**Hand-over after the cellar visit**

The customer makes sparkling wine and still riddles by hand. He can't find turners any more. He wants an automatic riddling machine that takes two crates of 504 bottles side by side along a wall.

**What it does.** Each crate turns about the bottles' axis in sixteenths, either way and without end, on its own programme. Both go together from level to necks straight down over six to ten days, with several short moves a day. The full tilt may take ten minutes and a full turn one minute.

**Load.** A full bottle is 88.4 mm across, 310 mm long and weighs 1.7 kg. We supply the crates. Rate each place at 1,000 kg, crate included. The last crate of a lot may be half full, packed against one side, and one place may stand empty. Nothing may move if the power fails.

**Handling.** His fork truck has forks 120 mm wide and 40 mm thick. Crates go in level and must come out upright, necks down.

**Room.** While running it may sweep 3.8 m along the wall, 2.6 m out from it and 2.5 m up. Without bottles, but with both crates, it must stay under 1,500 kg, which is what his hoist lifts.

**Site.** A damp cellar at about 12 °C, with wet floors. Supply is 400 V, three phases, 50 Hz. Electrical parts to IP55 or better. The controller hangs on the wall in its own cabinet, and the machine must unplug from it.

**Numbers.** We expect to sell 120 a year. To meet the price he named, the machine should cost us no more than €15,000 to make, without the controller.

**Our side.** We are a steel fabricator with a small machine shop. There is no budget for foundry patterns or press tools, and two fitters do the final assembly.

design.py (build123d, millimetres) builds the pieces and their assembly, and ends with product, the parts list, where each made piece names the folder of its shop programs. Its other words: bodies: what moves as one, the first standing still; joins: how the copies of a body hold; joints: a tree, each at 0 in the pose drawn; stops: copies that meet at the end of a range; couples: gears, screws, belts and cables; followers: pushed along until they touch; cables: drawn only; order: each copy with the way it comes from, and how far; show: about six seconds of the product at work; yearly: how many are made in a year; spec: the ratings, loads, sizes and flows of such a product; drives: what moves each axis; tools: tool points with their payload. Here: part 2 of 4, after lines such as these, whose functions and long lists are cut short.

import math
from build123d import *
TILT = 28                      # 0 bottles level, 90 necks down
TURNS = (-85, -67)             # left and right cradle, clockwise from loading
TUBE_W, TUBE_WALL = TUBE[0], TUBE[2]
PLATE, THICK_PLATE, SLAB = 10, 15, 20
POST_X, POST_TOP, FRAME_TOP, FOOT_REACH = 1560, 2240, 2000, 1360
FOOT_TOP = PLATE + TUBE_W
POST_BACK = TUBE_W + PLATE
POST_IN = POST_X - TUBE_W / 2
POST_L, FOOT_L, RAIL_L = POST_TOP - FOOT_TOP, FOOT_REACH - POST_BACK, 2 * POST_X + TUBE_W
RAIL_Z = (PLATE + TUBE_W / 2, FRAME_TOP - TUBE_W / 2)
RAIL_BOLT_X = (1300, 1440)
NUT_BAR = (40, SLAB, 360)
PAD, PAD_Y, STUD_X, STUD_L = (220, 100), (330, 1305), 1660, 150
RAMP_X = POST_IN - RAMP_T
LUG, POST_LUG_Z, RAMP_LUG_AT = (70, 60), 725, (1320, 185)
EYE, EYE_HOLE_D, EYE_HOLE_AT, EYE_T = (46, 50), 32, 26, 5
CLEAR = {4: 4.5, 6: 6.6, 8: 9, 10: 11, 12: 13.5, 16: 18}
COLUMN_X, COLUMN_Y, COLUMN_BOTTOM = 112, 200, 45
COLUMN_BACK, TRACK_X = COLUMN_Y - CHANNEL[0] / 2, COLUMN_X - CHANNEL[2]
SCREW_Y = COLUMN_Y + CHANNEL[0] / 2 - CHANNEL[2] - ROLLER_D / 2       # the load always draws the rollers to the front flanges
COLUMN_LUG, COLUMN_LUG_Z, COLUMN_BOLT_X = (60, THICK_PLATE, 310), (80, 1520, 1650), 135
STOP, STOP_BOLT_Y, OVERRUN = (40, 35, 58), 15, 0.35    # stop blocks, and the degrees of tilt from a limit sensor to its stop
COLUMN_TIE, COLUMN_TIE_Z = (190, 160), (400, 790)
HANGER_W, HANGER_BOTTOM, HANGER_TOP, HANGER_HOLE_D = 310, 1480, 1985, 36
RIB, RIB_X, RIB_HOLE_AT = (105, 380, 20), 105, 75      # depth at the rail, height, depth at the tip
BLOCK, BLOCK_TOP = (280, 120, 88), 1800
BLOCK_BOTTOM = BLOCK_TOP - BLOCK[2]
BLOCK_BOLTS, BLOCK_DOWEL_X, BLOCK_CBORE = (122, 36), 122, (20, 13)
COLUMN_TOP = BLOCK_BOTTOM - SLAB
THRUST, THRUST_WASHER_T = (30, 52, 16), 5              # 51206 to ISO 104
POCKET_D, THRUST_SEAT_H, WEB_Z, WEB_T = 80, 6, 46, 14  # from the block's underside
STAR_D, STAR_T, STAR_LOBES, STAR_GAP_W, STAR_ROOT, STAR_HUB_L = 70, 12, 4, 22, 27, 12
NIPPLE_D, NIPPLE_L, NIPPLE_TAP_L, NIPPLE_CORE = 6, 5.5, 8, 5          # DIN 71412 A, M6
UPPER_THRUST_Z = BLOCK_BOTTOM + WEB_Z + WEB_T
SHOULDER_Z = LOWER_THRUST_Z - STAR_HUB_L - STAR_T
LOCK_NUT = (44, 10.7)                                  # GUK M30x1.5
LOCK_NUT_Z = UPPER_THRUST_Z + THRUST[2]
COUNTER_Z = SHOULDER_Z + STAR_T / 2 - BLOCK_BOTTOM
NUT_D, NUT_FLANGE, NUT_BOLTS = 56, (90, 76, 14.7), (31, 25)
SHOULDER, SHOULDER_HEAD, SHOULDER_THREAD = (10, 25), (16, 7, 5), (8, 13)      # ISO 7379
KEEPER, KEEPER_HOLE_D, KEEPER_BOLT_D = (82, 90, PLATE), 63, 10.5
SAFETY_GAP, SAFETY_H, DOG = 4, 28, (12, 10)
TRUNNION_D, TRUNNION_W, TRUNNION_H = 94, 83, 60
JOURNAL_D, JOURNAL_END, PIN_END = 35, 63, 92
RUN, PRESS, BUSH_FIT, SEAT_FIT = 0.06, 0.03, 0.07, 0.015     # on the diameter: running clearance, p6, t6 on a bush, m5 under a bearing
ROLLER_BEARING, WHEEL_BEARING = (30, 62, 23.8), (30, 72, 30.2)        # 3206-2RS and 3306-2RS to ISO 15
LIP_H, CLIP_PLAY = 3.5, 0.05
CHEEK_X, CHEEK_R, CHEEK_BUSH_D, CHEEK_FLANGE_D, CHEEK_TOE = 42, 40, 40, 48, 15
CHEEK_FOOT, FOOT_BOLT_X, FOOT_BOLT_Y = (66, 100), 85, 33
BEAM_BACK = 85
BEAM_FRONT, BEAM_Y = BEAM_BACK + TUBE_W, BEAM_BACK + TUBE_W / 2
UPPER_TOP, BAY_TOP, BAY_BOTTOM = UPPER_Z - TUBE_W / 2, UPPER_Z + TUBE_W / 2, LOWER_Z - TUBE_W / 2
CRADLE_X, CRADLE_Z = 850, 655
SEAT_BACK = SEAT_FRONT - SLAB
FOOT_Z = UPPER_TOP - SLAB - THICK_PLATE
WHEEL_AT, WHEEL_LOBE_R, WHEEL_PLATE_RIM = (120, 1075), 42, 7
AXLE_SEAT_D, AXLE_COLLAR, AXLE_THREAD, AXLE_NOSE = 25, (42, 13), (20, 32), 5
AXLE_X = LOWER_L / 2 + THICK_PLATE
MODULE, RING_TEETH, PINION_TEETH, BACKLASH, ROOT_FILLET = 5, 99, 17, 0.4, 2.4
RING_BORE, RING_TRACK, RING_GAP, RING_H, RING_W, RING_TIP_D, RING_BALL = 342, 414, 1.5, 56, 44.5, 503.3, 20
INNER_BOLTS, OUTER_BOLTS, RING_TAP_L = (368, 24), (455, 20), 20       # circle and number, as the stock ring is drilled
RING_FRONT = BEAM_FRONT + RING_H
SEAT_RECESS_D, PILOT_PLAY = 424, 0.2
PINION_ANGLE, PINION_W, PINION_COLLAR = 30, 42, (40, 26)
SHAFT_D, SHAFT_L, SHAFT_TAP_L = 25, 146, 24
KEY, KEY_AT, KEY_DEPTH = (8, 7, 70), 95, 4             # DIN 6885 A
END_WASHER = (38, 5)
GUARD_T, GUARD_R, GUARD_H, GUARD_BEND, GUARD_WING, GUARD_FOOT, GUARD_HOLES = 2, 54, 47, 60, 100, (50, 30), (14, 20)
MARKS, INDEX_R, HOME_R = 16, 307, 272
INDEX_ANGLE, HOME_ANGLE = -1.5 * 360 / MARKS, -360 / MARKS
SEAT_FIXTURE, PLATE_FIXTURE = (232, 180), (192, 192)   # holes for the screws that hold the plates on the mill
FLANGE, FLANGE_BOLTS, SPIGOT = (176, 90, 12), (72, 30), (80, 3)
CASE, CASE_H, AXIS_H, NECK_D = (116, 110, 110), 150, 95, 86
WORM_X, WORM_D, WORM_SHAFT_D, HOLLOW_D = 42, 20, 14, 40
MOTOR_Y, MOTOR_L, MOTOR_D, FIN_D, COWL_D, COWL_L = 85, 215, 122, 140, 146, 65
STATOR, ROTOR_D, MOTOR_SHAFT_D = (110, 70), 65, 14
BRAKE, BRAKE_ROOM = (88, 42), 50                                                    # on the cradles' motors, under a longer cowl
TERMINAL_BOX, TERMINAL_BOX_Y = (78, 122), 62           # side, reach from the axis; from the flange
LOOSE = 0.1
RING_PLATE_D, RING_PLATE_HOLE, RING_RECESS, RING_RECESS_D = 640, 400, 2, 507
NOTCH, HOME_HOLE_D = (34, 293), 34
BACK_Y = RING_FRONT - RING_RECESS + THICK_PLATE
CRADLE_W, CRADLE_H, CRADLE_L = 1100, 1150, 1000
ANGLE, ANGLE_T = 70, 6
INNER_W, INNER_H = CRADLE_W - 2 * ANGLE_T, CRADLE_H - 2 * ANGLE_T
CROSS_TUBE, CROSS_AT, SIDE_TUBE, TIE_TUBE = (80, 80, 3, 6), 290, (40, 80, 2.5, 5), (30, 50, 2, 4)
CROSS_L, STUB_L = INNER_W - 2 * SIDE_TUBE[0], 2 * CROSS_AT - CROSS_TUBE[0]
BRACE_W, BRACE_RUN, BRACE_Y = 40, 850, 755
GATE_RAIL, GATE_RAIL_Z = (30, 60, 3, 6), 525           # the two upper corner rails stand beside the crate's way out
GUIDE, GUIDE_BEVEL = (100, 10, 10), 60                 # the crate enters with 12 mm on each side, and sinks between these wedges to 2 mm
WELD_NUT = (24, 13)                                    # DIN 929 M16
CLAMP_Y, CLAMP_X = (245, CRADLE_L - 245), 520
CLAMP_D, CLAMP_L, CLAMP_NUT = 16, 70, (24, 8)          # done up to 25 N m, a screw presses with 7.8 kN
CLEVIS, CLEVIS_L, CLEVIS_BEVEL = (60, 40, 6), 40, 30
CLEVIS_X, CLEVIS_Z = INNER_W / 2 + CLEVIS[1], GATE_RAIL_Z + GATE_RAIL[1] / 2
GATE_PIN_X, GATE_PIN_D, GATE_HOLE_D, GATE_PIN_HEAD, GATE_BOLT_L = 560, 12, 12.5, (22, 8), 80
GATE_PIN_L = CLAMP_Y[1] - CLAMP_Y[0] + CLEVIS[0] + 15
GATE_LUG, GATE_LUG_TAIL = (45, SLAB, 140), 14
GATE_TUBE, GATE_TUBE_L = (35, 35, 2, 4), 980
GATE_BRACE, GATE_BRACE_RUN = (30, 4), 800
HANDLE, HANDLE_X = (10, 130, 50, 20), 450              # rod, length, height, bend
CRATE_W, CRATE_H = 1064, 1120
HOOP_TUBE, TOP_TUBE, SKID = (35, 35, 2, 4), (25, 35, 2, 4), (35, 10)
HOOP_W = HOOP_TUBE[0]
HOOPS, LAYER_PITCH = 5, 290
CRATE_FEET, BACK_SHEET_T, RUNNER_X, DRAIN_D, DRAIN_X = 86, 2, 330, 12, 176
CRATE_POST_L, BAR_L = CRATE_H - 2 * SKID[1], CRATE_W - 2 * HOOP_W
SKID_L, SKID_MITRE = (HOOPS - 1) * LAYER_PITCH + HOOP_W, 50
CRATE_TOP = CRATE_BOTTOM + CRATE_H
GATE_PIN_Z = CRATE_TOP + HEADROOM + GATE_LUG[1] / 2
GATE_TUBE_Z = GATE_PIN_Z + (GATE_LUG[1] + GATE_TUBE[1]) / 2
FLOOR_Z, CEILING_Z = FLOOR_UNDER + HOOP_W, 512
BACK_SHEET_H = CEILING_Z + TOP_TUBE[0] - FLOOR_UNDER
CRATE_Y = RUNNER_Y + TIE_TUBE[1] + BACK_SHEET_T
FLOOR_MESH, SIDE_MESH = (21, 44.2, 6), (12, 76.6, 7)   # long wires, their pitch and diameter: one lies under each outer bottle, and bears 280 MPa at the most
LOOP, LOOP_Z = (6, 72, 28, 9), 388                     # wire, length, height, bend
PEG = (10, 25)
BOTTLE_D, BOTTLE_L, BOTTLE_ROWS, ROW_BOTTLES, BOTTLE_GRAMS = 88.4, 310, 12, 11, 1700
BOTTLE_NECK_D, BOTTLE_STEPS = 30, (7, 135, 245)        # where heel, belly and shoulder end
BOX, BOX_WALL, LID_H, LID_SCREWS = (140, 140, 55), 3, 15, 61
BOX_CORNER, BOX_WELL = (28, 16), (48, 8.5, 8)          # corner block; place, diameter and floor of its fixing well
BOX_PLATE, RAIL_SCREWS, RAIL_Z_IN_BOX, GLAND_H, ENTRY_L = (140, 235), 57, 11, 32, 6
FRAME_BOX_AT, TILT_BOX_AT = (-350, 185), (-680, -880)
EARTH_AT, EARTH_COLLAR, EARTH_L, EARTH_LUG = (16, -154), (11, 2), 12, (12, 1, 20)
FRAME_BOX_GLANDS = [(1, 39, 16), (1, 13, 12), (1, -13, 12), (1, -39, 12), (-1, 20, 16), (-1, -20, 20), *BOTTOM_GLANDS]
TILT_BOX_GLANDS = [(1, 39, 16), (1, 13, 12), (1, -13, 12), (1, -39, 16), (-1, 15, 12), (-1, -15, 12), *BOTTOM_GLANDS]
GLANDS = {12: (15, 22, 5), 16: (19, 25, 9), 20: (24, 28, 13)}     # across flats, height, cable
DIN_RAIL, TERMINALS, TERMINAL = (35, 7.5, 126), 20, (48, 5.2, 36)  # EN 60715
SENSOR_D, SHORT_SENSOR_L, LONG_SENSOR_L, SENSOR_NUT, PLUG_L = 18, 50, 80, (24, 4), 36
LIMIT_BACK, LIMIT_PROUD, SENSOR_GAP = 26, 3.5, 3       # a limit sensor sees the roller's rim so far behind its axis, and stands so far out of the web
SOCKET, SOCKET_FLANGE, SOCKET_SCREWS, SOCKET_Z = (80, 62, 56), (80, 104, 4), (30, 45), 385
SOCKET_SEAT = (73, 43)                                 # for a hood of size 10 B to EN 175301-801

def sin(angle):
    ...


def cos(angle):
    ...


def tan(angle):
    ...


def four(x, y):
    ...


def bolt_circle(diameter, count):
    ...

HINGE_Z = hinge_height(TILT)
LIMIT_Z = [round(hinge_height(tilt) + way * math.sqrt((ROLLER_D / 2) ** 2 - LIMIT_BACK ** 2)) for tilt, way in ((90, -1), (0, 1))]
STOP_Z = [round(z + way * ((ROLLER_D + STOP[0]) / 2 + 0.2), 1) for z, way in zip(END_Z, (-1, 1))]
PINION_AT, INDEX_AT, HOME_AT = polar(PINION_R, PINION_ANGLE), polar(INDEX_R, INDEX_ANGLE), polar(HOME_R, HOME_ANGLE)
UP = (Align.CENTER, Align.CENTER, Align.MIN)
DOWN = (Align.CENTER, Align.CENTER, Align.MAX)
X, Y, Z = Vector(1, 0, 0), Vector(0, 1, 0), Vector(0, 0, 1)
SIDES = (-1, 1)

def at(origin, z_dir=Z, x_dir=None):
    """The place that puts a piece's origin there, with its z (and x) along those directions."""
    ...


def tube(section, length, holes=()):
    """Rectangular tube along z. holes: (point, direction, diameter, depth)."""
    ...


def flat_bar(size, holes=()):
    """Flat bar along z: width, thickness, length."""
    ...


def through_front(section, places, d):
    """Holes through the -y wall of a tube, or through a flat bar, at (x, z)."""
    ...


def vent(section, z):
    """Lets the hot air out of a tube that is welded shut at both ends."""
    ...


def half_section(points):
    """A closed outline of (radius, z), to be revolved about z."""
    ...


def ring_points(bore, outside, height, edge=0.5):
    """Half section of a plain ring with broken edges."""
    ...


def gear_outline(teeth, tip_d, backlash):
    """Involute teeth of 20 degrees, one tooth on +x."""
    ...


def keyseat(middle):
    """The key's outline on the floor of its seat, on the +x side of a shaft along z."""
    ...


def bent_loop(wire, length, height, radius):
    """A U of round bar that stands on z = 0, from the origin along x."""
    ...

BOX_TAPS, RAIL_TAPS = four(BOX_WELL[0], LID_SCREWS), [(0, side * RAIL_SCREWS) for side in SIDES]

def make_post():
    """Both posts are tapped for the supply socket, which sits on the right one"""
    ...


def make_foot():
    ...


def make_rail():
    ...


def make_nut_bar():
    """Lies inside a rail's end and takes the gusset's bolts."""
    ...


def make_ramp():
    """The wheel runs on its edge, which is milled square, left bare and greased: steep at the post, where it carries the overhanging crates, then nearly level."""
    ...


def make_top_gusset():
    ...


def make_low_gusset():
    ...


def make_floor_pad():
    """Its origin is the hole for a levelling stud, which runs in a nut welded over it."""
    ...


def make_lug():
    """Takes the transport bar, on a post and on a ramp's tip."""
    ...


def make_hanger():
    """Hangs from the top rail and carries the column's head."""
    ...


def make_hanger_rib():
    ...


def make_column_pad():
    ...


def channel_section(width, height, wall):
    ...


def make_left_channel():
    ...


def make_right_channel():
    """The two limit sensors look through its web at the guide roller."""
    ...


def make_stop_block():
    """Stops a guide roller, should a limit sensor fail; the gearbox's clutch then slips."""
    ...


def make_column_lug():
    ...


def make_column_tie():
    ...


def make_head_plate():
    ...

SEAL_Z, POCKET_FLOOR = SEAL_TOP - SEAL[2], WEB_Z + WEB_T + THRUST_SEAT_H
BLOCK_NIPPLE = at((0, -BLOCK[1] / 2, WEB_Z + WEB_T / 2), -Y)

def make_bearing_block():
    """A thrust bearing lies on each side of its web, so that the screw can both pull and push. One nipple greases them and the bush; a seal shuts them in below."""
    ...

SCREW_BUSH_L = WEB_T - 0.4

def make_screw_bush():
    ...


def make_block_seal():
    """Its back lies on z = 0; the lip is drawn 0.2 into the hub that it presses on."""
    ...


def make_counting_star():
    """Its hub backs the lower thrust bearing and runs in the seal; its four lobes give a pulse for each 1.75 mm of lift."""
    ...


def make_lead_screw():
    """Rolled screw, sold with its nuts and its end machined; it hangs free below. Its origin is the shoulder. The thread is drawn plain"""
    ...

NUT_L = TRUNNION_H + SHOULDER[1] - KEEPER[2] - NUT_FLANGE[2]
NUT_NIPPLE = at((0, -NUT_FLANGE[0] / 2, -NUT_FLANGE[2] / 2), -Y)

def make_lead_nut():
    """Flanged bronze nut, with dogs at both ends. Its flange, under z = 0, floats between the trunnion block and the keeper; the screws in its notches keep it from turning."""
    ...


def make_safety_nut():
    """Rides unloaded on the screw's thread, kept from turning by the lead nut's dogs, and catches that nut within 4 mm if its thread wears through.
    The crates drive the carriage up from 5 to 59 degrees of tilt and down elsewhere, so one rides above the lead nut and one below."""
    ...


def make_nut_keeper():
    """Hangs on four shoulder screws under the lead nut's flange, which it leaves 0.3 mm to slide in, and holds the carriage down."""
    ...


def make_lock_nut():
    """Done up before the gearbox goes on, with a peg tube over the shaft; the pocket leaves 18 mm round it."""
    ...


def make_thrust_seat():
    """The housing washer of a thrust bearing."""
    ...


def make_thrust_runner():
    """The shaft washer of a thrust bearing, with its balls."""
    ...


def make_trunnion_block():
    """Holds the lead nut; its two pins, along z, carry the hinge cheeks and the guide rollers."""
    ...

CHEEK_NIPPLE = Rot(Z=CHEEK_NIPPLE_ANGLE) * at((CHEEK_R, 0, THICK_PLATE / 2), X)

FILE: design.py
def make_toothed_ring():
    with BuildPart() as part:
        extrude(gear_outline(RING_TEETH, RING_TIP_D, 0.1), amount=RING_W)
        Hole((RING_TRACK + RING_GAP) / 2)
        with Locations((0, 0, RING_W - RING_H / 2)):
            Torus(RING_TRACK / 2, RING_BALL / 2 + 0.05, mode=Mode.SUBTRACT)
        with Locations(*[(x, y, RING_W) for x, y in bolt_circle(*OUTER_BOLTS)]):
            Hole(12 / 2, RING_TAP_L)
    return part.part


PINION_D = MODULE * (PINION_TEETH + 2)
PINION_END = -PINION_COLLAR[1] - PINION_W
SHAFT_R = SHAFT_D / 2 - 0.01
PINION_SHAFT = [(PINION_COLLAR[0] / 2, -PINION_COLLAR[1]), (PINION_COLLAR[0] / 2, -0.5), (PINION_COLLAR[0] / 2 - 0.5, 0), (SHAFT_R, 0), (SHAFT_R, SHAFT_L - 1), (SHAFT_R - 1, SHAFT_L)]


def make_pinion():
    """Cut on its own shaft, which goes into the gearbox's hollow shaft up to the collar, at z = 0."""
    with BuildPart() as part:
        extrude(Pos(Z=PINION_END) * gear_outline(PINION_TEETH, PINION_D, BACKLASH), amount=PINION_W)
        revolve(half_section([(0, -PINION_COLLAR[1]), *PINION_SHAFT, (0, SHAFT_L)]), Axis.Z)
        extrude(keyseat(KEY_AT), amount=KEY[1], mode=Mode.SUBTRACT)
        with Locations((0, 0, SHAFT_L)):
            Hole(10 / 2, SHAFT_TAP_L)
            Hole(8.5 / 2, SHAFT_TAP_L + 4)
    return part.part


def make_end_washer():
    with BuildPart() as part:
        with BuildSketch():
            Circle(END_WASHER[0] / 2)
            Circle(CLEAR[10] / 2, mode=Mode.SUBTRACT)
        extrude(amount=END_WASHER[1])
    return part.part


GUARD_FLAT = 2 * (GUARD_R - GUARD_T) * tan(GUARD_BEND / 2)     # the middle wall, between its bends


def make_pinion_guard():
    """Stands round the pinion, whose axis is z; its foot points outward along +y. Bends of one thickness' radius."""
    t, half = GUARD_T, GUARD_FLAT / 2
    bend_y = GUARD_R - t
    with BuildPart() as part:
        with BuildSketch(Plane.XY.offset(2 * t)):
            with BuildLine():
                inner, outer = [[(half + r * sin(a), bend_y + r * cos(a)) for a in (0, GUARD_BEND / 2, GUARD_BEND)] for r in (t, 2 * t)]
                ends = [(x + GUARD_WING * cos(GUARD_BEND), y - GUARD_WING * sin(GUARD_BEND)) for x, y in (inner[2], outer[2])]
                Polyline(inner[0], (0, GUARD_R), (0, GUARD_R + t), outer[0])
                ThreePointArc(*inner)
                ThreePointArc(*outer)
                Polyline(inner[2], *ends, outer[2])
            make_face()
            mirror(about=Plane.YZ)
        extrude(amount=GUARD_H - 2 * t)
        with BuildSketch(Plane.YZ):
            with Locations((GUARD_R + 2 * t, 2 * t)):
                Circle(2 * t)
                Circle(t, mode=Mode.SUBTRACT)
                Rectangle(2 * t, 2 * t, align=Align.MAX, mode=Mode.INTERSECT)
            with Locations((GUARD_R + 2 * t, 0)):
                Rectangle(GUARD_FOOT[1] - t, t, align=Align.MIN)
        extrude(amount=GUARD_FOOT[0] / 2, both=True)
        with Locations(*[(side * GUARD_HOLES[0], GUARD_R + t + GUARD_HOLES[1], t) for side in SIDES]):
            Hole(CLEAR[6] / 2, t)
    return part.part


# ================================================================ gearmotors (output along z from the flange, motor along -y)

def stage_radii(stage):
    """The helical pinion on the motor's shaft and the wheel on the worm's."""
    return WORM_X / (1 + stage), WORM_X * stage / (1 + stage)


def make_gearbox_case(stage):
    pinion, wheel = stage_radii(stage)
    front = CASE[1] / 2
    with BuildPart() as part:
        with BuildSketch():
            RectangleRounded(*FLANGE[:2], 14)
            with Locations(*four(*FLANGE_BOLTS)):
                Circle(CLEAR[10] / 2, mode=Mode.SUBTRACT)
        extrude(amount=FLANGE[2])
        Cylinder((SPIGOT[0] - RUN) / 2, SPIGOT[1], align=DOWN)
        Cylinder(NECK_D / 2, AXIS_H, align=UP)
        with BuildSketch(Plane.XZ):
            with Locations((0, AXIS_H)):
                RectangleRounded(CASE[0], CASE[2] - 4, 14)
        extrude(amount=front, both=True)
        with BuildSketch(Plane.XZ.offset(front - 4)):
            with Locations((0, AXIS_H)):
                Circle(52)
            with Locations((-WORM_X, AXIS_H)):
                Circle(wheel + 6)
        extrude(amount=MOTOR_Y - front + 4)
        with Locations((0, 0, AXIS_H)):
            Cylinder(WORM_X - WORM_D / 2 + 3, 44, mode=Mode.SUBTRACT)
        with Locations(at((-WORM_X, 0, AXIS_H), -Y)):
            Cylinder(WORM_D / 2 + 1.5, 60, mode=Mode.SUBTRACT)
            with Locations((0, 0, -45)):
                Cylinder((WORM_SHAFT_D + LOOSE) / 2, 45 + front + 5, align=UP, mode=Mode.SUBTRACT)
        with BuildSketch(Plane.XZ.offset(front + 5)):
            with Locations((0, AXIS_H)):
                Circle(pinion + 8)
            with Locations((-WORM_X, AXIS_H)):
                Circle(wheel + 1.5)
        extrude(amount=MOTOR_Y - front - 5, mode=Mode.SUBTRACT)
        Hole((HOLLOW_D + LOOSE) / 2)
        Cylinder(LOCK_NUT[0] / 2 + 3, SPIGOT[1], align=DOWN, mode=Mode.SUBTRACT)
    return part.part


def make_worm_wheel():
    """The bronze wheel on the hollow output shaft, keyway to DIN 6885."""
    with BuildPart() as part:
        Cylinder(HOLLOW_D / 2, CASE_H, align=UP)
        with Locations((0, 0, AXIS_H)):
            Cylinder(WORM_X - WORM_D / 2 - 0.3, 24)
            Cylinder(HOLLOW_D / 2 + 5, 44 - LOOSE)
        Hole(SHAFT_D / 2)
        Box(SHAFT_D / 2 + KEY[1] - KEY_DEPTH + 0.3, KEY[0] + 0.04, CASE_H, align=(Align.MIN, Align.CENTER, Align.MIN), mode=Mode.SUBTRACT)
    return part.part


def make_worm(stage):
    """The worm with its helical wheel, along z from the output's axis."""
    with BuildPart() as part:
        Cylinder(WORM_D / 2, 60 - LOOSE)
        with Locations((0, 0, -44)):
            Cylinder(WORM_SHAFT_D / 2, 44 + MOTOR_Y - 6, align=UP)
        with Locations((0, 0, MOTOR_Y - 6)):
            Cylinder(stage_radii(stage)[1] - 0.15, 16, align=DOWN)
    return part.part


STATOR_Z = 45
SHIELD_Z = MOTOR_L - COWL_L + 8
GLAND_OUT = TERMINAL_BOX[1] - 24


def make_motor_case(gland_side, brake_room=0):
    """Finned frame, end shields, fan cowl and terminal box, along z from the flange; the box lies on +x."""
    bore, shaft, cowl, end = STATOR[0] / 2, (MOTOR_SHAFT_D + LOOSE) / 2, COWL_D / 2, MOTOR_L + brake_room
    side, reach = TERMINAL_BOX
    with BuildPart() as part:
        revolve(half_section([(shaft, 0), (52, 0), (52, 8), (MOTOR_D / 2, 14), (MOTOR_D / 2, SHIELD_Z), (shaft, SHIELD_Z), (shaft, SHIELD_Z - 10),
                              (bore, SHIELD_Z - 10), (bore, 18), (shaft, 18)]), Axis.Z)
        with BuildSketch(Plane.XY.offset(20)):
            with PolarLocations(FIN_D / 2 - 6, 24, start_angle=7.5):
                Rectangle(12, 3)
        extrude(amount=SHIELD_Z - 20)
        revolve(half_section([(FIN_D / 2 - 0.5, MOTOR_L - COWL_L), (cowl, MOTOR_L - COWL_L), (cowl, end - 16), (cowl - 4, end - 6), (cowl - 14, end), (0, end),
                              (0, end - 2), (cowl - 15, end - 2), (cowl - 6, end - 7), (FIN_D / 2 - 0.5, end - 16)]), Axis.Z)
        with Locations((0, 0, end)):
            with PolarLocations(38, 20):                # air inlet
                Box(30, 4.5, 2, align=DOWN, mode=Mode.SUBTRACT)
        with BuildSketch(Plane((bore + 1, 0, TERMINAL_BOX_Y), Y, X)):
            RectangleRounded(side, side, 8)
        extrude(amount=reach - bore - 1)
        with BuildSketch(Plane((MOTOR_D / 2 + 6, 0, TERMINAL_BOX_Y), Y, X)):
            RectangleRounded(side - 10, side - 10, 5)
        extrude(amount=reach - MOTOR_D / 2 - 9, mode=Mode.SUBTRACT)
        with Locations((MOTOR_D / 2 + 6, 0, TERMINAL_BOX_Y)):
            Box(40, 28, 44, align=(Align.MIN, Align.CENTER, Align.CENTER))      # terminal board
        with Locations(at((GLAND_OUT, gland_side * side / 2, TERMINAL_BOX_Y), -gland_side * Y)):
            Cylinder(16 / 2, 6, align=UP, mode=Mode.SUBTRACT)
    return part.part


def make_motor_stator():
    """Lamination stack with its winding heads."""
    bore, outside, top = ROTOR_D / 2 + 0.3, STATOR[0] / 2, STATOR_Z + STATOR[1]
    with BuildPart() as part:
        revolve(half_section([(bore, STATOR_Z), (bore + 3, STATOR_Z), (bore + 3, STATOR_Z - 20), (outside - 5, STATOR_Z - 20), (outside - 5, STATOR_Z), (outside, STATOR_Z),
                              (outside, top), (outside - 5, top), (outside - 5, top + 20), (bore + 3, top + 20), (bore + 3, top), (bore, top)]), Axis.Z)
    return part.part


def make_motor_brake():
    """Spring-applied disc brake on the rear end shield; its coil frees it while the motor is fed. The disc isn't drawn"""
    with BuildPart() as part:
        revolve(half_section(ring_points(MOTOR_SHAFT_D + LOOSE, *BRAKE, 1)), Axis.Z)
    return part.part


def make_motor_rotor(stage, brake_room=0):
    """Cage rotor on its shaft, with the helical pinion in front and the fan behind."""
    with BuildPart() as part:
        with Locations((0, 0, -22)):
            Cylinder(MOTOR_SHAFT_D / 2, 22 + SHIELD_Z + brake_room + 30, align=UP)
            Cylinder(stage_radii(stage)[0] - 0.15, 16, align=UP)
        with Locations((0, 0, 18 + LOOSE / 2)):
            Cylinder(10, SHIELD_Z - 28 - LOOSE, align=UP)
        with Locations((0, 0, STATOR_Z)):
            Cylinder(ROTOR_D / 2, STATOR[1], align=UP)
        with Locations((0, 0, SHIELD_Z + brake_room + 6)):
            Cylinder(45, 3, align=UP)
            with PolarLocations(32, 7):
                Box(52, 2.5, 24, align=UP)
    return part.part


def make_key():
    with BuildPart() as part:
        extrude(keyseat(0), amount=KEY[1])
    return part.part


# ================================================================ cradle

def ring_plate_outline():
    """A disc with a large middle hole, and sixteen notches for the index sensor in its rim."""
    with BuildSketch() as sketch:
        Circle(RING_PLATE_D / 2)
        Circle(RING_PLATE_HOLE / 2, mode=Mode.SUBTRACT)
        with PolarLocations(NOTCH[1] + NOTCH[0], MARKS, start_angle=90 + INDEX_ANGLE):
            SlotOverall(2 * NOTCH[0], NOTCH[0], mode=Mode.SUBTRACT)
    return sketch.sketch


HOME_HOLE_AT = (-HOME_AT[0], HOME_AT[1])


def make_ring_plate():
    """The toothed ring sits in the recess on top, round a pilot; both are cut after welding."""
    with BuildPart() as part:
        extrude(ring_plate_outline(), amount=THICK_PLATE)
        with BuildSketch(Plane.XY.offset(THICK_PLATE)):
            Circle(RING_RECESS_D / 2)
            Circle((RING_TRACK + RING_GAP - PILOT_PLAY) / 2, mode=Mode.SUBTRACT)
        extrude(amount=-RING_RECESS, mode=Mode.SUBTRACT)
        with Locations(*bolt_circle(*OUTER_BOLTS)):
            Hole(CLEAR[12] / 2)
        with Locations(HOME_HOLE_AT):
            Hole(HOME_HOLE_D / 2)
        with Locations(*four(*PLATE_FIXTURE)):
            Hole(CLEAR[6] / 2)
    return part.part


CROSS_VENT, STUB_VENT = vent(CROSS_TUBE, CROSS_L / 2 + CROSS_AT + 100), vent(CROSS_TUBE, STUB_L / 2)
SIDE_VENT, TIE_VENT = vent(SIDE_TUBE, INNER_H / 2), vent(TIE_TUBE, CROSS_L / 2)


def make_cross_tube():
    return tube(CROSS_TUBE, CROSS_L, CROSS_VENT)


def make_stub_tube():
    return tube(CROSS_TUBE, STUB_L, STUB_VENT)


def make_side_tube():
    return tube(SIDE_TUBE, INNER_H, SIDE_VENT)


def make_tie_tube():
    return tube(TIE_TUBE, CROSS_L, TIE_VENT)


def make_floor_angle():
    """The crate's skid is set down on it."""
    with BuildPart() as part:
        with BuildSketch():
            Polygon((0, 0), (ANGLE, 0), (ANGLE, ANGLE_T), (ANGLE_T, ANGLE_T), (ANGLE_T, ANGLE), (0, ANGLE), align=None)
        extrude(amount=CRADLE_L)
    return part.part


def make_gate_rail():
    return tube(GATE_RAIL, CRADLE_L)


def make_crate_guide():
    """Stands in a floor angle's corner, with +y against its upright leg. Its slope centres the skid; a crate that is too wide just sits higher."""
    width, thickness, length = GUIDE
    lead = thickness / 2 * tan(GUIDE_BEVEL)
    with BuildPart() as part:
        with BuildSketch(Plane.YZ):
            Polygon((-thickness / 2, 0), (thickness / 2, 0), (thickness / 2, length + lead), (-thickness / 2, length - lead), align=None)
        extrude(amount=width / 2, both=True)
    return part.part


# A brace crosses from the middle of one corner rail to the middle of the next. An end either laps on its rail, or butts on the rail's edge, so far from the middle.
FLOOR_SPAN, SIDE_SPAN = CRADLE_W - ANGLE, GATE_RAIL_Z + (CRADLE_H - ANGLE) / 2
FLOOR_INNER, FLOOR_OUTER = (FLOOR_SPAN, ANGLE / 2, ANGLE / 2), (FLOOR_SPAN, 0, 0)
SIDE_INNER, SIDE_OUTER = (SIDE_SPAN, ANGLE / 2, GATE_RAIL[1] / 2), (SIDE_SPAN, 0, GATE_RAIL[1] / 2)


def brace_slope(span):
    return math.degrees(math.atan2(BRACE_RUN, span))


def brace_cuts(span, *butts):
    """Its length, and the mitres of its two ends."""
    return (span - sum(butts)) / cos(brace_slope(span)), [brace_slope(span) if butt else 0 for butt in butts]


def mitred_bar(width, thickness, length, mitres):
    """Flat bar along z; the cuts pass through its middle line at 0 and at its length."""
    start, end = [width / 2 * tan(mitre) for mitre in mitres]
    with BuildPart() as part:
        with BuildSketch(Plane.XZ):
            Polygon((-width / 2, -start), (width / 2, start), (width / 2, length + end), (-width / 2, length - end), align=None)
        extrude(amount=thickness / 2, both=True)
    return part.part


def make_floor_outer_brace():
    return mitred_bar(BRACE_W, ANGLE_T, *brace_cuts(*FLOOR_OUTER))


def make_side_outer_brace():
    return mitred_bar(BRACE_W, ANGLE_T, *brace_cuts(*SIDE_OUTER))


def make_floor_inner_brace():
    return mitred_bar(BRACE_W, ANGLE_T, *brace_cuts(*FLOOR_INNER))


def make_side_inner_brace():
    return mitred_bar(BRACE_W, ANGLE_T, *brace_cuts(*SIDE_INNER))


# ================================================================ gate
# A crate goes in level, through the cradle's mouth. Once it is riddled the cradle stands necks down with its gate to the front: the clamp screws are eased,
# the pin is lifted, the gate swings open, and the forks go in between the crate's runners and draw it out upright.

CLEVIS_PIN = (CLEVIS_X - GATE_PIN_X, GATE_PIN_Z - CLEVIS_Z)
CLEVIS_HOLE = [((-CLEVIS[0] / 2, *CLEVIS_PIN), (1, 0, 0), GATE_HOLE_D, CLEVIS[0] + 1)]
GATE_LUG_HOLE = [((-GATE_LUG[0] / 2, 0, GATE_LUG_TAIL), (1, 0, 0), GATE_HOLE_D, GATE_LUG[0] + 1)]
GATE_LUG_TAP = through_front(GATE_LUG, [(0, GATE_LUG_TAIL + GATE_PIN_X - CLAMP_X)], CLAMP_D)
GATE_BRACE_L = round(math.hypot(GATE_BRACE_RUN, CLAMP_Y[1] - CLAMP_Y[0]))
GATE_STOP = (CLEVIS_PIN[0] - CLEVIS[2], CLEVIS_L + CLEVIS[2] * tan(CLEVIS_BEVEL) - CLEVIS_PIN[1])
GATE_OPEN = 180 - math.degrees(math.atan2(GATE_STOP[1], GATE_STOP[0]) + math.asin(GATE_LUG[1] / 2 / math.hypot(*GATE_STOP)))


def make_clevis():
    """Stands on a gate rail with its web outward; the open gate's lug stops on the web's top edge."""
    width, height, _ = CLEVIS
    with BuildPart() as part:
        extrude(channel_section(*CLEVIS), amount=CLEVIS_L + height)
        split(bisect_by=Plane((0, 0, CLEVIS_L), X, (0, -sin(CLEVIS_BEVEL), cos(CLEVIS_BEVEL))), keep=Keep.BOTTOM)
        with Locations(at((0, *CLEVIS_PIN), X)):
            Cylinder(GATE_HOLE_D / 2, width, mode=Mode.SUBTRACT)
    return part.part


def make_gate_lug():
    """Takes the hinge bolt or the gate pin, and beside it a clamp screw, whose force so goes straight into the rail."""
    return flat_bar(GATE_LUG, GATE_LUG_HOLE + GATE_LUG_TAP)


def make_gate_tube():
    """Bows a little as the screws are done up, and so keeps them pressing."""
    return tube(GATE_TUBE, GATE_TUBE_L)


def make_gate_brace():
    return flat_bar((*GATE_BRACE, GATE_BRACE_L))


def make_gate_handle():
    return bent_loop(*HANDLE)


def make_gate_pin():
    """Drops through both clevises from the cradle's mouth, so that tilting only seats it; the clamp screws' force then locks it. Its head stands on z = 0."""
    r, (head_d, head_h) = GATE_PIN_D / 2, GATE_PIN_HEAD
    with BuildPart() as part:
        revolve(half_section([(0, -GATE_PIN_L), (r - 1, -GATE_PIN_L), (r, 1 - GATE_PIN_L), (r, 0), (head_d / 2, 0), (head_d / 2, head_h), (0, head_h)]), Axis.Z)
    return part.part


# ================================================================ crate and bottles

CRATE_POST_VENT, FLOOR_BAR_VENT, TOP_BAR_VENT = vent(HOOP_TUBE, CRATE_FEET / 2), vent(HOOP_TUBE, BAR_L / 2), vent(TOP_TUBE, BAR_L / 2)


def make_crate_post():
    return tube(HOOP_TUBE, CRATE_POST_L, CRATE_POST_VENT)


def make_floor_bar():
    return tube(HOOP_TUBE, BAR_L, FLOOR_BAR_VENT)


def make_top_bar():
    return tube(TOP_TUBE, BAR_L, TOP_BAR_VENT)


CLAMP_BAR_L = LAYER_PITCH - HOOP_W
CLAMP_BAR_VENT = vent(TOP_TUBE, CLAMP_BAR_L / 2)


def make_clamp_bar():
    """Backs the top skid between two posts, under the rear clamp screw"""
    return tube(TOP_TUBE, CLAMP_BAR_L, CLAMP_BAR_VENT)


def make_crate_heel():
    """Doubles a front post where the forks strike it."""
    return tube(TOP_TUBE, CRATE_FEET)


SKID_NOSE = SKID[0] / 2 * tan(SKID_MITRE)


def make_skid():
    """Its tapered nose, behind the first post, finds the cradle's mouth from 45 mm aside"""
    return mitred_bar(*SKID, SKID_NOSE + SKID_L, (SKID_MITRE, 0))


def make_crate_runner():
    """The crate stands on its runners when the necks point down"""
    return tube(TIE_TUBE, BACK_SHEET_H)


def make_back_sheet():
    """The first layer's caps rest on it"""
    with BuildPart() as part:
        with BuildSketch():
            RectangleRounded(CRATE_W - 2 * SKID[1], BACK_SHEET_H - 2 * SKID[1], 5)
            with GridLocations(2 * DRAIN_X, 3 * DRAIN_X, 2, 2):
                Circle(DRAIN_D / 2, mode=Mode.SUBTRACT)
        extrude(amount=BACK_SHEET_T)
    return part.part


def make_door_loop():
    """Takes the hook of the door that closes the crate for transport."""
    return bent_loop(*LOOP)


def make_door_peg():
    with BuildPart() as part:
        Cylinder(PEG[0] / 2, PEG[1], align=UP)
    return part.part


def make_mesh(wires, pitch, d):
    """Welded mesh: the long wires lie along y on z = 0, the cross wires under them, between the hoops."""
    with BuildPart() as part:
        with Locations(*[at(((k - (wires - 1) / 2) * pitch, 0, d / 2), Y) for k in range(wires)]):
            Cylinder(d / 2, SKID_L - 6)
        with Locations(*[at((0, (k - (HOOPS - 2) / 2) * LAYER_PITCH, 0.6 - d / 2), X) for k in range(HOOPS - 1)]):
            Cylinder(d / 2, (wires - 1) * pitch + 2 * d)
    return part.part


# The wires leave 980 x 938, for bottles of up to 89.1. The cellar takes up what its bottles leave with a packing strip, which isn't drawn
BOTTLE_R, BOTTLE_SINK = BOTTLE_D / 2 + 0.05, 0.15      # the bellies run 0.1 into each other, to make a layer one piece
BOTTLE_PLAY = BAR_L / 2 - SIDE_MESH[2] - (ROW_BOTTLES - 1) * BOTTLE_D / 2 - BOTTLE_R + BOTTLE_SINK     # they lie against the crate's lower side
BOTTLE_Z = FLOOR_Z + FLOOR_MESH[2] + BOTTLE_R - BOTTLE_SINK
BOTTLE_PLACES = [((k - (ROW_BOTTLES - row % 2 - 1) / 2) * BOTTLE_D, row * BOTTLE_D * sin(60)) for row in range(BOTTLE_ROWS) for k in range(ROW_BOTTLES - row % 2)]


def make_bottle_layer():
    """126 full bottles, which touch at their bellies. The bases lie on z = 0; each punt takes a cap of the next layer."""
    punt, r = BOTTLE_L - LAYER_PITCH, BOTTLE_D / 2 - 0.2
    heel, belly, shoulder = BOTTLE_STEPS
    with BuildPart() as bottle:
        revolve(half_section([(0, punt), (BOTTLE_NECK_D / 2 + 3, punt), (r - heel, 0), (r, heel), (r, belly), (BOTTLE_NECK_D / 2, shoulder), (BOTTLE_NECK_D / 2, BOTTLE_L), (0, BOTTLE_L)]), Axis.Z)
    with BuildPart() as part:
        with BuildSketch(Plane.XY.offset(heel)):
            with Locations(*BOTTLE_PLACES):
                Circle(BOTTLE_R)
                Circle(r - 1, mode=Mode.SUBTRACT)      # leaves the punt open
        extrude(amount=belly - heel)
        with Locations(*BOTTLE_PLACES):
            add(bottle.part)
    return part.part


# ================================================================ electrics

def gland_place(side, offset):
    """On a junction box's right, left or lower wall."""
    return at((side * BOX[0] / 2, offset, GLAND_H), side * X) if side else at((offset, -BOX[1] / 2, GLAND_H), -Y)


def box_room():
    """The sealed room; the corner blocks with the lid's screws and the fixing screws lie outside it. The lid's gasket round it isn't drawn"""
    with BuildSketch() as sketch:
        Rectangle(BOX[0] - 2 * BOX_WALL, BOX[1] - 2 * BOX_WALL)
        with Locations(*four(LID_SCREWS - (BOX_CORNER[0] - BOX_CORNER[1]) / 2, LID_SCREWS)):
            RectangleRounded(*BOX_CORNER, 4, mode=Mode.SUBTRACT)
    return sketch.sketch


def make_junction_box(glands):
    with BuildPart() as part:
        with BuildSketch():
            RectangleRounded(*BOX[:2], 9)
        extrude(amount=BOX[2])
        extrude(Pos(Z=BOX_WALL) * box_room(), amount=BOX[2], mode=Mode.SUBTRACT)
        with Locations(Pos(Z=BOX[2])):
            with Locations(*four(LID_SCREWS, LID_SCREWS)):
                Hole(4 / 2, 12)
            with Locations(*BOX_TAPS):
                CounterBoreHole(CLEAR[4] / 2, BOX_WELL[1] / 2, BOX[2] - BOX_WELL[2])
        with Locations(*[(x, y, RAIL_Z_IN_BOX) for x, y in RAIL_TAPS]):
            Cylinder(5, RAIL_Z_IN_BOX, align=DOWN)
            Cylinder(4 / 2, RAIL_Z_IN_BOX - 1.5, align=DOWN, mode=Mode.SUBTRACT)
        for side, offset, thread in glands:
            with Locations(gland_place(side, offset)):
                Cylinder(thread / 2 + 2.5, ENTRY_L, align=DOWN)
                Cylinder(thread / 2, ENTRY_L, align=DOWN, mode=Mode.SUBTRACT)
    return part.part


def make_box_lid():
    with BuildPart() as part:
        with BuildSketch():
            RectangleRounded(*BOX[:2], 9)
        extrude(amount=LID_H)
        chamfer(part.edges().group_by(Axis.Z)[-1], 1.5)
        extrude(box_room(), amount=LID_H - BOX_WALL, mode=Mode.SUBTRACT)
        with Locations(*[(x, y, LID_H) for x, y in four(LID_SCREWS, LID_SCREWS)]):
            CounterBoreHole(CLEAR[4] / 2, 4.5, 4)
    return part.part


def make_earth_stud():
    with BuildPart() as part:
        Cylinder(EARTH_COLLAR[0] / 2, EARTH_COLLAR[1], align=UP)
        Cylinder(6 / 2, EARTH_COLLAR[1] + EARTH_L, align=UP)
    return part.part


def make_earth_lug():
    """Its barrel points along +y."""
    d, thickness, reach = EARTH_LUG
    with BuildPart() as part:
        with BuildSketch():
            Circle(d / 2)
            Rectangle(4, reach - 4, align=(Align.CENTER, Align.MIN))
            Circle(6.4 / 2, mode=Mode.SUBTRACT)
        extrude(amount=thickness)
        with Locations(at((0, reach, 2 * thickness), -Y)):
            Cylinder(2.6, 9, align=UP)
    return part.part


def make_din_rail():
    width, height, length = DIN_RAIL
    half = [(13.5, 0), (13.5, height - 1), (width / 2, height - 1), (width / 2, height), (12.5, height), (12.5, 1)]
    with BuildPart() as part:
        with BuildSketch(Plane.XZ):
            Polygon(*half, *[(-x, z) for x, z in half[::-1]], align=None)
        extrude(amount=length / 2, both=True)
        with Locations(*RAIL_TAPS):
            Hole(CLEAR[4] / 2)
    return part.part


def make_terminal_strip():
    """Twenty feed-through terminals, whose feet hook under the rail's lips."""
    width, pitch, height = TERMINAL
    lip, rail = DIN_RAIL[0] / 2, DIN_RAIL[1]
    half = [(lip, rail), (lip, rail - 1), (lip - 2, rail - 1), (lip - 2, rail - 4), (width / 2, rail - 4), (width / 2, height), (width / 2 - 8, rail + height)]
    with BuildPart() as part:
        with BuildSketch(Plane.XZ):
            Polygon(*half, *[(-x, z) for x, z in half[::-1]], align=None)
        extrude(amount=TERMINALS * pitch / 2, both=True)
        with Locations((0, 0, rail + height)):
            with GridLocations(20, pitch, 2, TERMINALS):
                Hole(1.8, 5)
    return part.part


def make_gland(thread):
    flats, height, cable = GLANDS[thread]
    with BuildPart() as part:
        with BuildSketch():
            RegularPolygon(flats / 2, 6, major_radius=False)
        extrude(amount=3.5)
        revolve(half_section([(0, -8), (thread / 2, -8), (thread / 2, 5.5), (flats * 0.56, 5.5), (flats * 0.56, height - 6), (flats * 0.4, height), (0, height)]), Axis.Z)
        Hole(cable / 2 + 0.1)
    return part.part


def make_sensor(length):
    """Inductive sensor M18x1; its face lies on z = 0, and its M12 socket at the far end."""
    with BuildPart() as part:
        Cylinder(SENSOR_D / 2, length, align=UP)
        Cylinder(12 / 2, length + 10, align=UP)
    return part.part


def make_sensor_nut():
    with BuildPart() as part:
        with BuildSketch():
            RegularPolygon(SENSOR_NUT[0] / 2, 6, major_radius=False)
            Circle(SENSOR_D / 2, mode=Mode.SUBTRACT)
        extrude(amount=SENSOR_NUT[1])
    return part.part


def make_sensor_plug():
    """Keyed M12 plug, moulded on its lead."""
    with BuildPart() as part:
        revolve(half_section([(6, 0), (7.5, 0), (7.5, 13), (6.5, 14), (6.5, 26), (4, PLUG_L), (0, PLUG_L), (0, 10), (6, 10)]), Axis.Z)
    return part.part


SOCKET_GLANDS = [(18, 20), (45, 16)]                    # height over the flange, thread


def make_supply_socket():
    """Surface housing with a keyed 18-pin insert, which faces +y; the controller's cable plugs in here."""
    length, height, width = SOCKET
    with BuildPart() as part:
        with BuildSketch():
            RectangleRounded(*SOCKET_FLANGE[:2], 6)
            with Locations(*four(*SOCKET_SCREWS)):
                Circle(CLEAR[4] / 2, mode=Mode.SUBTRACT)
        extrude(amount=SOCKET_FLANGE[2])
        Box(length, width, height, align=UP)
        with Locations((0, 0, SOCKET_FLANGE[2])):
            Box(length - 10, width - 8, height - 8, align=UP, mode=Mode.SUBTRACT)
            Box(length - 36, width - 8, height - 8, align=UP)
        with BuildSketch(Plane((0, width / 2, height / 2), X, Y)):
            RectangleRounded(*SOCKET_SEAT, 5)
            RectangleRounded(SOCKET_SEAT[0] - 8, SOCKET_SEAT[1] - 8, 3, mode=Mode.SUBTRACT)
            with Locations((20, 16)):
                Rectangle(4, 5)
        extrude(amount=10)
        for z, thread in SOCKET_GLANDS:
            with Locations(at((-length / 2, 0, z), X)):
                Cylinder(thread / 2, 6, align=UP, mode=Mode.SUBTRACT)
    return part.part


# ================================================================ standard parts

HEXAGONS = {6: (10, 4), 10: (16, 6.4), 12: (18, 7.5), 16: (24, 10)}     # across flats, head
WASHERS = {12: (13, 24, 2.5), 16: (17, 30, 3), 20: (21, 37, 3)}


def shank(d, length):
    return half_section([(0, 0), (0, -length), (d / 2 - 0.05 * d, -length), (d / 2, 0.05 * d - length), (d / 2, 0)])


def hexagon(flats, height):
    """A hexagon with its corners turned off."""
    corner = flats / 2 / cos(30)
    edge = (corner - flats / 2) * tan(30)
    with BuildPart() as part:
        with BuildSketch():
            RegularPolygon(flats / 2, 6, major_radius=False)
        extrude(amount=height)
        revolve(half_section([(0, 0), (flats / 2 - 0.1, 0), (corner + 0.1, edge), (corner + 0.1, height - edge), (flats / 2 - 0.1, height), (0, height)]), Axis.Z, mode=Mode.INTERSECT)
    return part.part


def make_hex_bolt(d, length):
    with BuildPart() as part:
        add(hexagon(*HEXAGONS[d]))
        revolve(shank(d, length), Axis.Z)
    return part.part


def make_cap_screw(d, length):
    head, key = {6: (10, 5), 10: (16, 8), 12: (18, 10)}[d]
    with BuildPart() as part:
        Cylinder(head / 2, d, align=UP)
        chamfer(part.edges().sort_by(Axis.Z)[-1], d / 10)
        revolve(shank(d, length), Axis.Z)
        with BuildSketch(Plane.XY.offset(d)):
            RegularPolygon(key / 2, 6, major_radius=False)
        extrude(amount=-0.55 * d, mode=Mode.SUBTRACT)
    return part.part


def make_pan_screw(length):
    with BuildPart() as part:
        revolve(half_section([(0, 0), (4, 0), (4, 1.4), (2.5, 3.1), (0, 3.1)]), Axis.Z)
        revolve(shank(4, length), Axis.Z)
        with Locations(Pos(Z=3.1), Pos(Z=3.1) * Rot(Z=90)):
            Box(4, 0.9, 1.8, align=DOWN, mode=Mode.SUBTRACT)
    return part.part

def make_set_screw():
    with BuildPart() as part:
        revolve(shank(6, 16), Axis.Z)
        with BuildSketch():
            RegularPolygon(1.5, 6, major_radius=False)
        extrude(amount=-3.5, mode=Mode.SUBTRACT)
    return part.part


def make_washer(d):
    bore, outside, thickness = WASHERS[d]
    with BuildPart() as part:
        Cylinder(outside / 2, thickness, align=UP)
        Hole(bore / 2)
    return part.part


def make_nut(d, flats, height, collar=0):
    with BuildPart() as part:
        add(hexagon(flats, height))
        if collar:
            with Locations((0, 0, height)):
                Cone(0.47 * flats, 0.4 * flats, collar, align=UP)
        Hole(d / 2)
    return part.part


def make_stud():
    with BuildPart() as part:
        revolve(shank(16, STUD_L), Axis.Z)
        with BuildSketch():
            RegularPolygon(8 / 2, 6, major_radius=False)
        extrude(amount=-10, mode=Mode.SUBTRACT)
    return part.part


def make_spring_pin():
    with BuildPart() as part:
        revolve(half_section([(5 / 2, 0), (3.3, 0), (8 / 2, 2), (8 / 2, 22), (3.3, 24), (5 / 2, 24)]), Axis.Z)
        Box(8, 1, 24, align=(Align.MIN, Align.CENTER, Align.MIN), mode=Mode.SUBTRACT)
    return part.part


def make_shoulder_screw():
    """Its head stands on z = 0."""
    (d, length), (head_d, head_h, key), (thread_d, thread_l) = SHOULDER, SHOULDER_HEAD, SHOULDER_THREAD
    with BuildPart() as part:
        Cylinder(head_d / 2, head_h, align=UP)
        chamfer(part.edges().sort_by(Axis.Z)[-1], 0.8)
        Cylinder(d / 2, length, align=DOWN)
        revolve(shank(thread_d, length + thread_l), Axis.Z)
        with BuildSketch(Plane.XY.offset(head_h)):
            RegularPolygon(key / 2, 6, major_radius=False)
        extrude(amount=-0.6 * head_h, mode=Mode.SUBTRACT)
    return part.part


def make_grease_nipple():
    """Its hexagon stands on z = 0."""
    with BuildPart() as part:
        add(hexagon(7, 3))
        revolve(shank(NIPPLE_D, NIPPLE_L), Axis.Z)
        revolve(half_section([(0, 3), (2.9, 3), (2.2, 5), (3.25, 6.5), (3.25, 7.5), (2, 9.5), (0, 9.5)]), Axis.Z)
        Hole(1)
    return part.part


# ================================================================ places

HINGE = Pos(0, -SCREW_Y, HINGE_Z)
TILTED = HINGE * Rot(X=-TILT)
HEAD_AT = Pos(0, -SCREW_Y, 0)
HUBS = [TILTED * Pos(side * CRADLE_X, 0, -CRADLE_Z) for side in SIDES]
CRADLES = [hub * Rot(Y=turn) for hub, turn in zip(HUBS, TURNS)]
HALF_TURNS = [Rot(Y=0), Rot(Y=180)]
BLOCK_AT = HEAD_AT * Pos(Z=BLOCK_BOTTOM)
COUNTER = BLOCK_AT * at((0, POCKET_D / 2, COUNTER_Z), Y)
LIMITS = [at((TRACK_X - LIMIT_PROUD, LIMIT_BACK - SCREW_Y, z), X) for z in LIMIT_Z]
KEEPER_AT = HINGE * Pos(Z=-TRUNNION_H / 2 - SHOULDER[1])
NUT_AT = KEEPER_AT * Pos(Z=KEEPER[2] + NUT_FLANGE[2])
CHEEKS = [TILTED * at((x, 0, 0), -X, -Y) for x in (-CHEEK_X, CHEEK_X + THICK_PLATE)]
NIPPLES = [BLOCK_AT * BLOCK_NIPPLE, NUT_AT * NUT_NIPPLE, *[cheek * CHEEK_NIPPLE for cheek in CHEEKS]]
FRAME_BOX = at((FRAME_BOX_AT[0], -TUBE_W - EYE_T, FRAME_BOX_AT[1]), -Y)
TILT_BOX = TILTED * at((TILT_BOX_AT[0], EYE_T - BEAM_BACK, TILT_BOX_AT[1]), Y, -X)
SUPPLY = at((POST_X, -POST_BACK, SOCKET_Z), Y, -X)
TILT_DRIVE = HEAD_AT * Pos(Z=BLOCK_TOP)
TURN_DRIVES = [hub * at((PINION_AT[0], -SEAT_BACK, PINION_AT[1]), Y, -X) for hub in HUBS]
WORM_AT = at((-WORM_X, 0, AXIS_H), -Y)
MOTOR_AT = at((0, -MOTOR_Y, AXIS_H), -Y)
TILT_MOTOR = TILT_DRIVE * MOTOR_AT
TURN_MOTORS = [drive * MOTOR_AT * Rot(Z=90) for drive in TURN_DRIVES]
PINS = [HINGE * at((side * JOURNAL_END, 0, 0), side * X) for side in SIDES]
AXLES = [TILTED * at((side * AXLE_X, -WHEEL_AT[0], -WHEEL_AT[1]), side * X) for side in SIDES]
WHEELS = [axle * Pos(Z=AXLE_COLLAR[1]) for axle in AXLES]
ROLLER_CLIPS, WHEEL_CLIPS = [[place * Pos(Z=bearing[2] + CLIP_PLAY) for place in places] for places, bearing in ((PINS, ROLLER_BEARING), (WHEELS, WHEEL_BEARING))]
THRUSTS = [HEAD_AT * at((0, 0, BLOCK_BOTTOM + WEB_Z), -Z), HEAD_AT * Pos(Z=UPPER_THRUST_Z)]
MARK_SENSORS = [hub * at((x, SENSOR_GAP + RING_RECESS - RING_FRONT, z), Y) for hub in HUBS for x, z in (INDEX_AT, HOME_AT)]
MOTOR_GLAND_SIDE = {"tilt": -1, "turn": 1}
COLUMN_EYE_Y, COLUMN_EYE_Z, RAIL_EYE_X, BEAM_EYE_X, BEAM_EYE_Y = 226, (480, 950, 1420), (450, 1050), 260, 125
EYES = [*[at((x, -TUBE_W / 2, FOOT_TOP), X, Z) for x in RAIL_EYE_X], *[Pos(COLUMN_X, -COLUMN_EYE_Y, z) for z in COLUMN_EYE_Z],
        *[TILTED * at((side * BEAM_EYE_X - EYE_T / 2, -BEAM_EYE_Y, -BAY_BOTTOM), X, Z) for side in SIDES]]


def pinion_place(drive, turn):
    """Turns the pinion so that one of its gaps meets a tooth of the ring."""
    ring_tooth = 90 - PINION_ANGLE + turn
    return drive * Rot(Z=PINION_ANGLE - 90 + 180 / PINION_TEETH - ring_tooth * RING_TEETH / PINION_TEETH)


PINIONS = [pinion_place(drive, turn) for drive, turn in zip(TURN_DRIVES, TURNS)]


def motor_gland(motor, kind):
    side = MOTOR_GLAND_SIDE[kind]
    return motor * at((GLAND_OUT, side * TERMINAL_BOX[0] / 2, TERMINAL_BOX_Y), side * Y)


def glands(thread):
    """Every place for a cable gland of that thread: on the floor frame first, then on the tilting frame."""
    fixed = [FRAME_BOX * gland_place(side, offset) for side, offset, size in FRAME_BOX_GLANDS if size == thread]
    fixed += [SUPPLY * at((-SOCKET[0] / 2, 0, z), -X) for z, size in SOCKET_GLANDS if size == thread]
    moving = [TILT_BOX * gland_place(-side, offset) for side, offset, size in TILT_BOX_GLANDS if size == thread]
    if thread == 16:
        fixed.append(motor_gland(TILT_MOTOR, "tilt"))
        moving += [motor_gland(motor, "turn") for motor in TURN_MOTORS]
    return fixed + moving


def brace_place(brace, height, lean, sense=1):
    """A brace on the cradle's underside, which crosses its middle line at BRACE_Y; it starts on the left, or with a negative sense on the right."""
    span, butt, _ = brace
    way = sense * Vector(cos(brace_slope(span)), lean * sin(brace_slope(span)), 0)
    return at(Vector(0, -BRACE_Y, -height) - way * (span / 2 - butt) / cos(brace_slope(span)), way, Z.cross(way) * lean)


def side_brace_places(brace, height, lean):
    """On both sides, from the floor angle up to the gate rail."""
    return [Pos(Z=GATE_RAIL_Z - SIDE_SPAN / 2) * face * brace_place(brace, height, lean, side) for face, side in zip(SIDE_FACES, SIDES)]


def gate_brace_place(side):
    """One lies under the gate's tubes, the other over them."""
    way = Vector(GATE_BRACE_RUN, side * (CLAMP_Y[0] - CLAMP_Y[1]), 0).normalized()
    middle = Vector(0, -BACK_Y - CRADLE_L / 2, GATE_TUBE_Z + side * (GATE_TUBE[1] + GATE_BRACE[1]) / 2)
    return at(middle - way * GATE_BRACE_L / 2, way, Z.cross(way))


def in_cradles(*places):
    return [cradle * place for cradle in CRADLES for place in places]


def in_hubs(*places):
    return [hub * place for hub in HUBS for place in places]


def copies(piece, places):
    return [place * piece for place in places]


HOOP_Y = [CRATE_Y + HOOP_W / 2 + k * LAYER_PITCH for k in range(HOOPS)]
CRATE_MIDDLE = Vector(0, -CRATE_Y - SKID_L / 2, (FLOOR_Z + CEILING_Z) / 2)
SIDE_FACES = [Rot(Y=90), Rot(Y=-90)]
BOXES = [FRAME_BOX, TILT_BOX]
GATE_Y = [-BACK_Y - y for y in CLAMP_Y]
HINGE_CLEVIS_Y = [y + GATE_LUG[0] / 2 + WASHERS[GATE_PIN_D][2] + CLEVIS[2] - CLEVIS[0] / 2 for y in GATE_Y]      # set back for the washer that the upright gate turns on
GATE_HINGES = [at((GATE_PIN_X, y - CLEVIS[0] / 2, GATE_PIN_Z), -Y) for y in HINGE_CLEVIS_Y]
GATE_LATCH = at((-GATE_PIN_X, GATE_Y[1] - CLEVIS[0] / 2, GATE_PIN_Z), -Y)

if __name__ == "__main__":
    rail_bolts = [at((side * x, -POST_BACK, z), -Y) for z in RAIL_Z for side in SIDES for x in RAIL_BOLT_X]
    column_bolts = [at((side * COLUMN_BOLT_X, -COLUMN_BACK, z), -Y) for z in COLUMN_LUG_Z for side in SIDES]
    foot_bolts = [TILTED * Pos(x, y - BEAM_Y, -FOOT_Z) for x, y in four(FOOT_BOLT_X, FOOT_BOLT_Y)]
    clamps = [Pos(side * CLAMP_X, y, CRATE_TOP) for side in SIDES for y in GATE_Y]
    assembly = Compound(children=[
        # floor frame
        *copies(make_foot(), [at((side * POST_X, -POST_BACK, RAIL_Z[0]), -Y) for side in SIDES]),  # Foot
        *copies(make_post(), [Pos(side * POST_X, -POST_BACK - TUBE_W / 2, FOOT_TOP) for side in SIDES]),  # Post
        *copies(make_ramp(), [at((x, 0, 0), -X, -Y) for x in (-RAMP_X, POST_IN)]),  # Ramp
        *copies(make_low_gusset(), [at((0, -POST_BACK, RAIL_Z[0]), Y, -X), at((0, -TUBE_W, RAIL_Z[0]), -Y, X)]),  # Low gusset
        *copies(make_top_gusset(), [at((0, -TUBE_W, RAIL_Z[1]), -Y, -X), at((0, -POST_BACK, RAIL_Z[1]), Y, X)]),  # Top gusset
        *copies(make_floor_pad(), [at((side * STUD_X, -y, 0), Z, side * X) for side in SIDES for y in PAD_Y]),  # Floor pad
        *copies(make_lug(), [place for side in SIDES for place in (at((side * POST_IN, -POST_BACK - TUBE_W / 2, POST_LUG_Z), -Y, -side * X), at((side * RAMP_X, -RAMP_LUG_AT[0], RAMP_LUG_AT[1]), Z, -side * X))]),  # Lug
        *copies(make_stud(), [Pos(side * STUD_X, -PAD_Y[0], STUD_L) for side in SIDES]),  # Levelling stud
        *copies(make_nut(16, *WELD_NUT), [Pos(side * STUD_X, -PAD_Y[0], PLATE) for side in SIDES]),  # Pad nut
        *copies(make_nut(16, 24, 14.8), [Pos(side * STUD_X, -PAD_Y[0], PLATE + WELD_NUT[1]) for side in SIDES]),  # Stud nut
        *copies(make_rail(), [at((-RAIL_L / 2, -TUBE_W / 2, z), X, -Z) for z in RAIL_Z]),  # Rail
        *copies(make_nut_bar(), [at((side * RAIL_L / 2, TUBE_WALL + NUT_BAR[1] / 2 - TUBE_W, z), -side * X, side * Z) for z in RAIL_Z for side in SIDES]),  # Nut bar
        *copies(make_washer(16), rail_bolts),  # Rail washer
        *copies(make_hex_bolt(16, 35), [place * Pos(Z=WASHERS[16][2]) for place in rail_bolts]),  # Rail bolt
        at((0, -TUBE_W, HANGER_BOTTOM), -Y) * make_hanger(),  # Hanger-1
        *copies(make_hanger_rib(), [at((side * RIB_X - PLATE / 2, -TUBE_W, FRAME_TOP - TUBE_W), X, Y) for side in SIDES]),  # Hanger rib
        at((-COLUMN_LUG[2] / 2, -TUBE_W - THICK_PLATE / 2, RAIL_Z[0]), X, -Z) * make_column_pad(),  # Column pad-1
        # column and screw
        at((-COLUMN_X, -COLUMN_Y, COLUMN_BOTTOM), Z, -Y) * make_left_channel(),  # Left channel-1
        at((COLUMN_X, -COLUMN_Y, COLUMN_BOTTOM), Z, Y) * make_right_channel(),  # Right channel-1
        *copies(make_column_lug(), [at((-COLUMN_LUG[2] / 2, THICK_PLATE / 2 - COLUMN_BACK, z), X, -Z) for z in COLUMN_LUG_Z]),  # Column lug
        *copies(make_column_tie(), [at((0, -COLUMN_BACK, z), Y) for z in COLUMN_TIE_Z]),  # Column tie
        HEAD_AT * Pos(Z=COLUMN_TOP) * make_head_plate(),  # Head plate-1
        *copies(make_washer(12), column_bolts),  # Column washer
        *copies(make_hex_bolt(12, 30), [place * Pos(Z=WASHERS[12][2]) for place in column_bolts]),  # Column bolt
        *copies(make_stop_block(), [at((side * (TRACK_X - STOP[1] / 2), -COLUMN_Y - STOP[2] / 2, z), Y, Z) for z in STOP_Z for side in SIDES]),  # Stop block
        *copies(make_hex_bolt(12, 30), [at((side * COLUMN_X, y - COLUMN_Y, z), side * X) for side in SIDES for z in STOP_Z for y in (-STOP_BOLT_Y, STOP_BOLT_Y)]),  # Stop bolt
        *copies(make_spring_pin(), [HEAD_AT * Pos(side * BLOCK_DOWEL_X, 0, BLOCK_BOTTOM - 14) for side in SIDES]),  # Block dowel
        BLOCK_AT * make_bearing_block(),  # Bearing block-1
        BLOCK_AT * Pos(Z=SEAL_Z) * make_block_seal(),  # Block seal-1
        *copies(make_cap_screw(12, 90), [HEAD_AT * Pos(x, y, BLOCK_TOP - BLOCK_CBORE[1]) for x, y in four(*BLOCK_BOLTS)]),  # Block screw
        BLOCK_AT * Pos(Z=WEB_Z + (WEB_T - SCREW_BUSH_L) / 2) * make_screw_bush(),  # Screw bush-1
        *copies(make_thrust_seat(), THRUSTS),  # Thrust seat
        *copies(make_thrust_runner(), THRUSTS),  # Thrust runner
        HEAD_AT * Pos(Z=SHOULDER_Z) * make_lead_screw(),  # Lead screw-1
        HEAD_AT * Pos(Z=SHOULDER_Z) * make_counting_star(),  # Counting star-1
        HEAD_AT * at((THRUST[0] / 2 + 16, 0, SHOULDER_Z + STAR_T / 2), X) * make_set_screw(),  # Star screw-1
        HEAD_AT * Pos(Z=LOCK_NUT_Z) * make_lock_nut(),  # Lock nut-1
        # carriage
        HINGE * at((0, 0, 0), X, Y) * make_trunnion_block(),  # Trunnion block-1
        NUT_AT * make_lead_nut(),  # Lead nut-1
        *copies(make_safety_nut(), [NUT_AT * Pos(Z=-NUT_FLANGE[2] - SAFETY_GAP), NUT_AT * at((0, 0, NUT_L + SAFETY_GAP), -Z)]),  # Safety nut
        KEEPER_AT * make_nut_keeper(),  # Nut keeper-1
        *copies(make_shoulder_screw(), [KEEPER_AT * at((x, y, 0), -Z) for x, y in four(*NUT_BOLTS)]),  # Nut screw
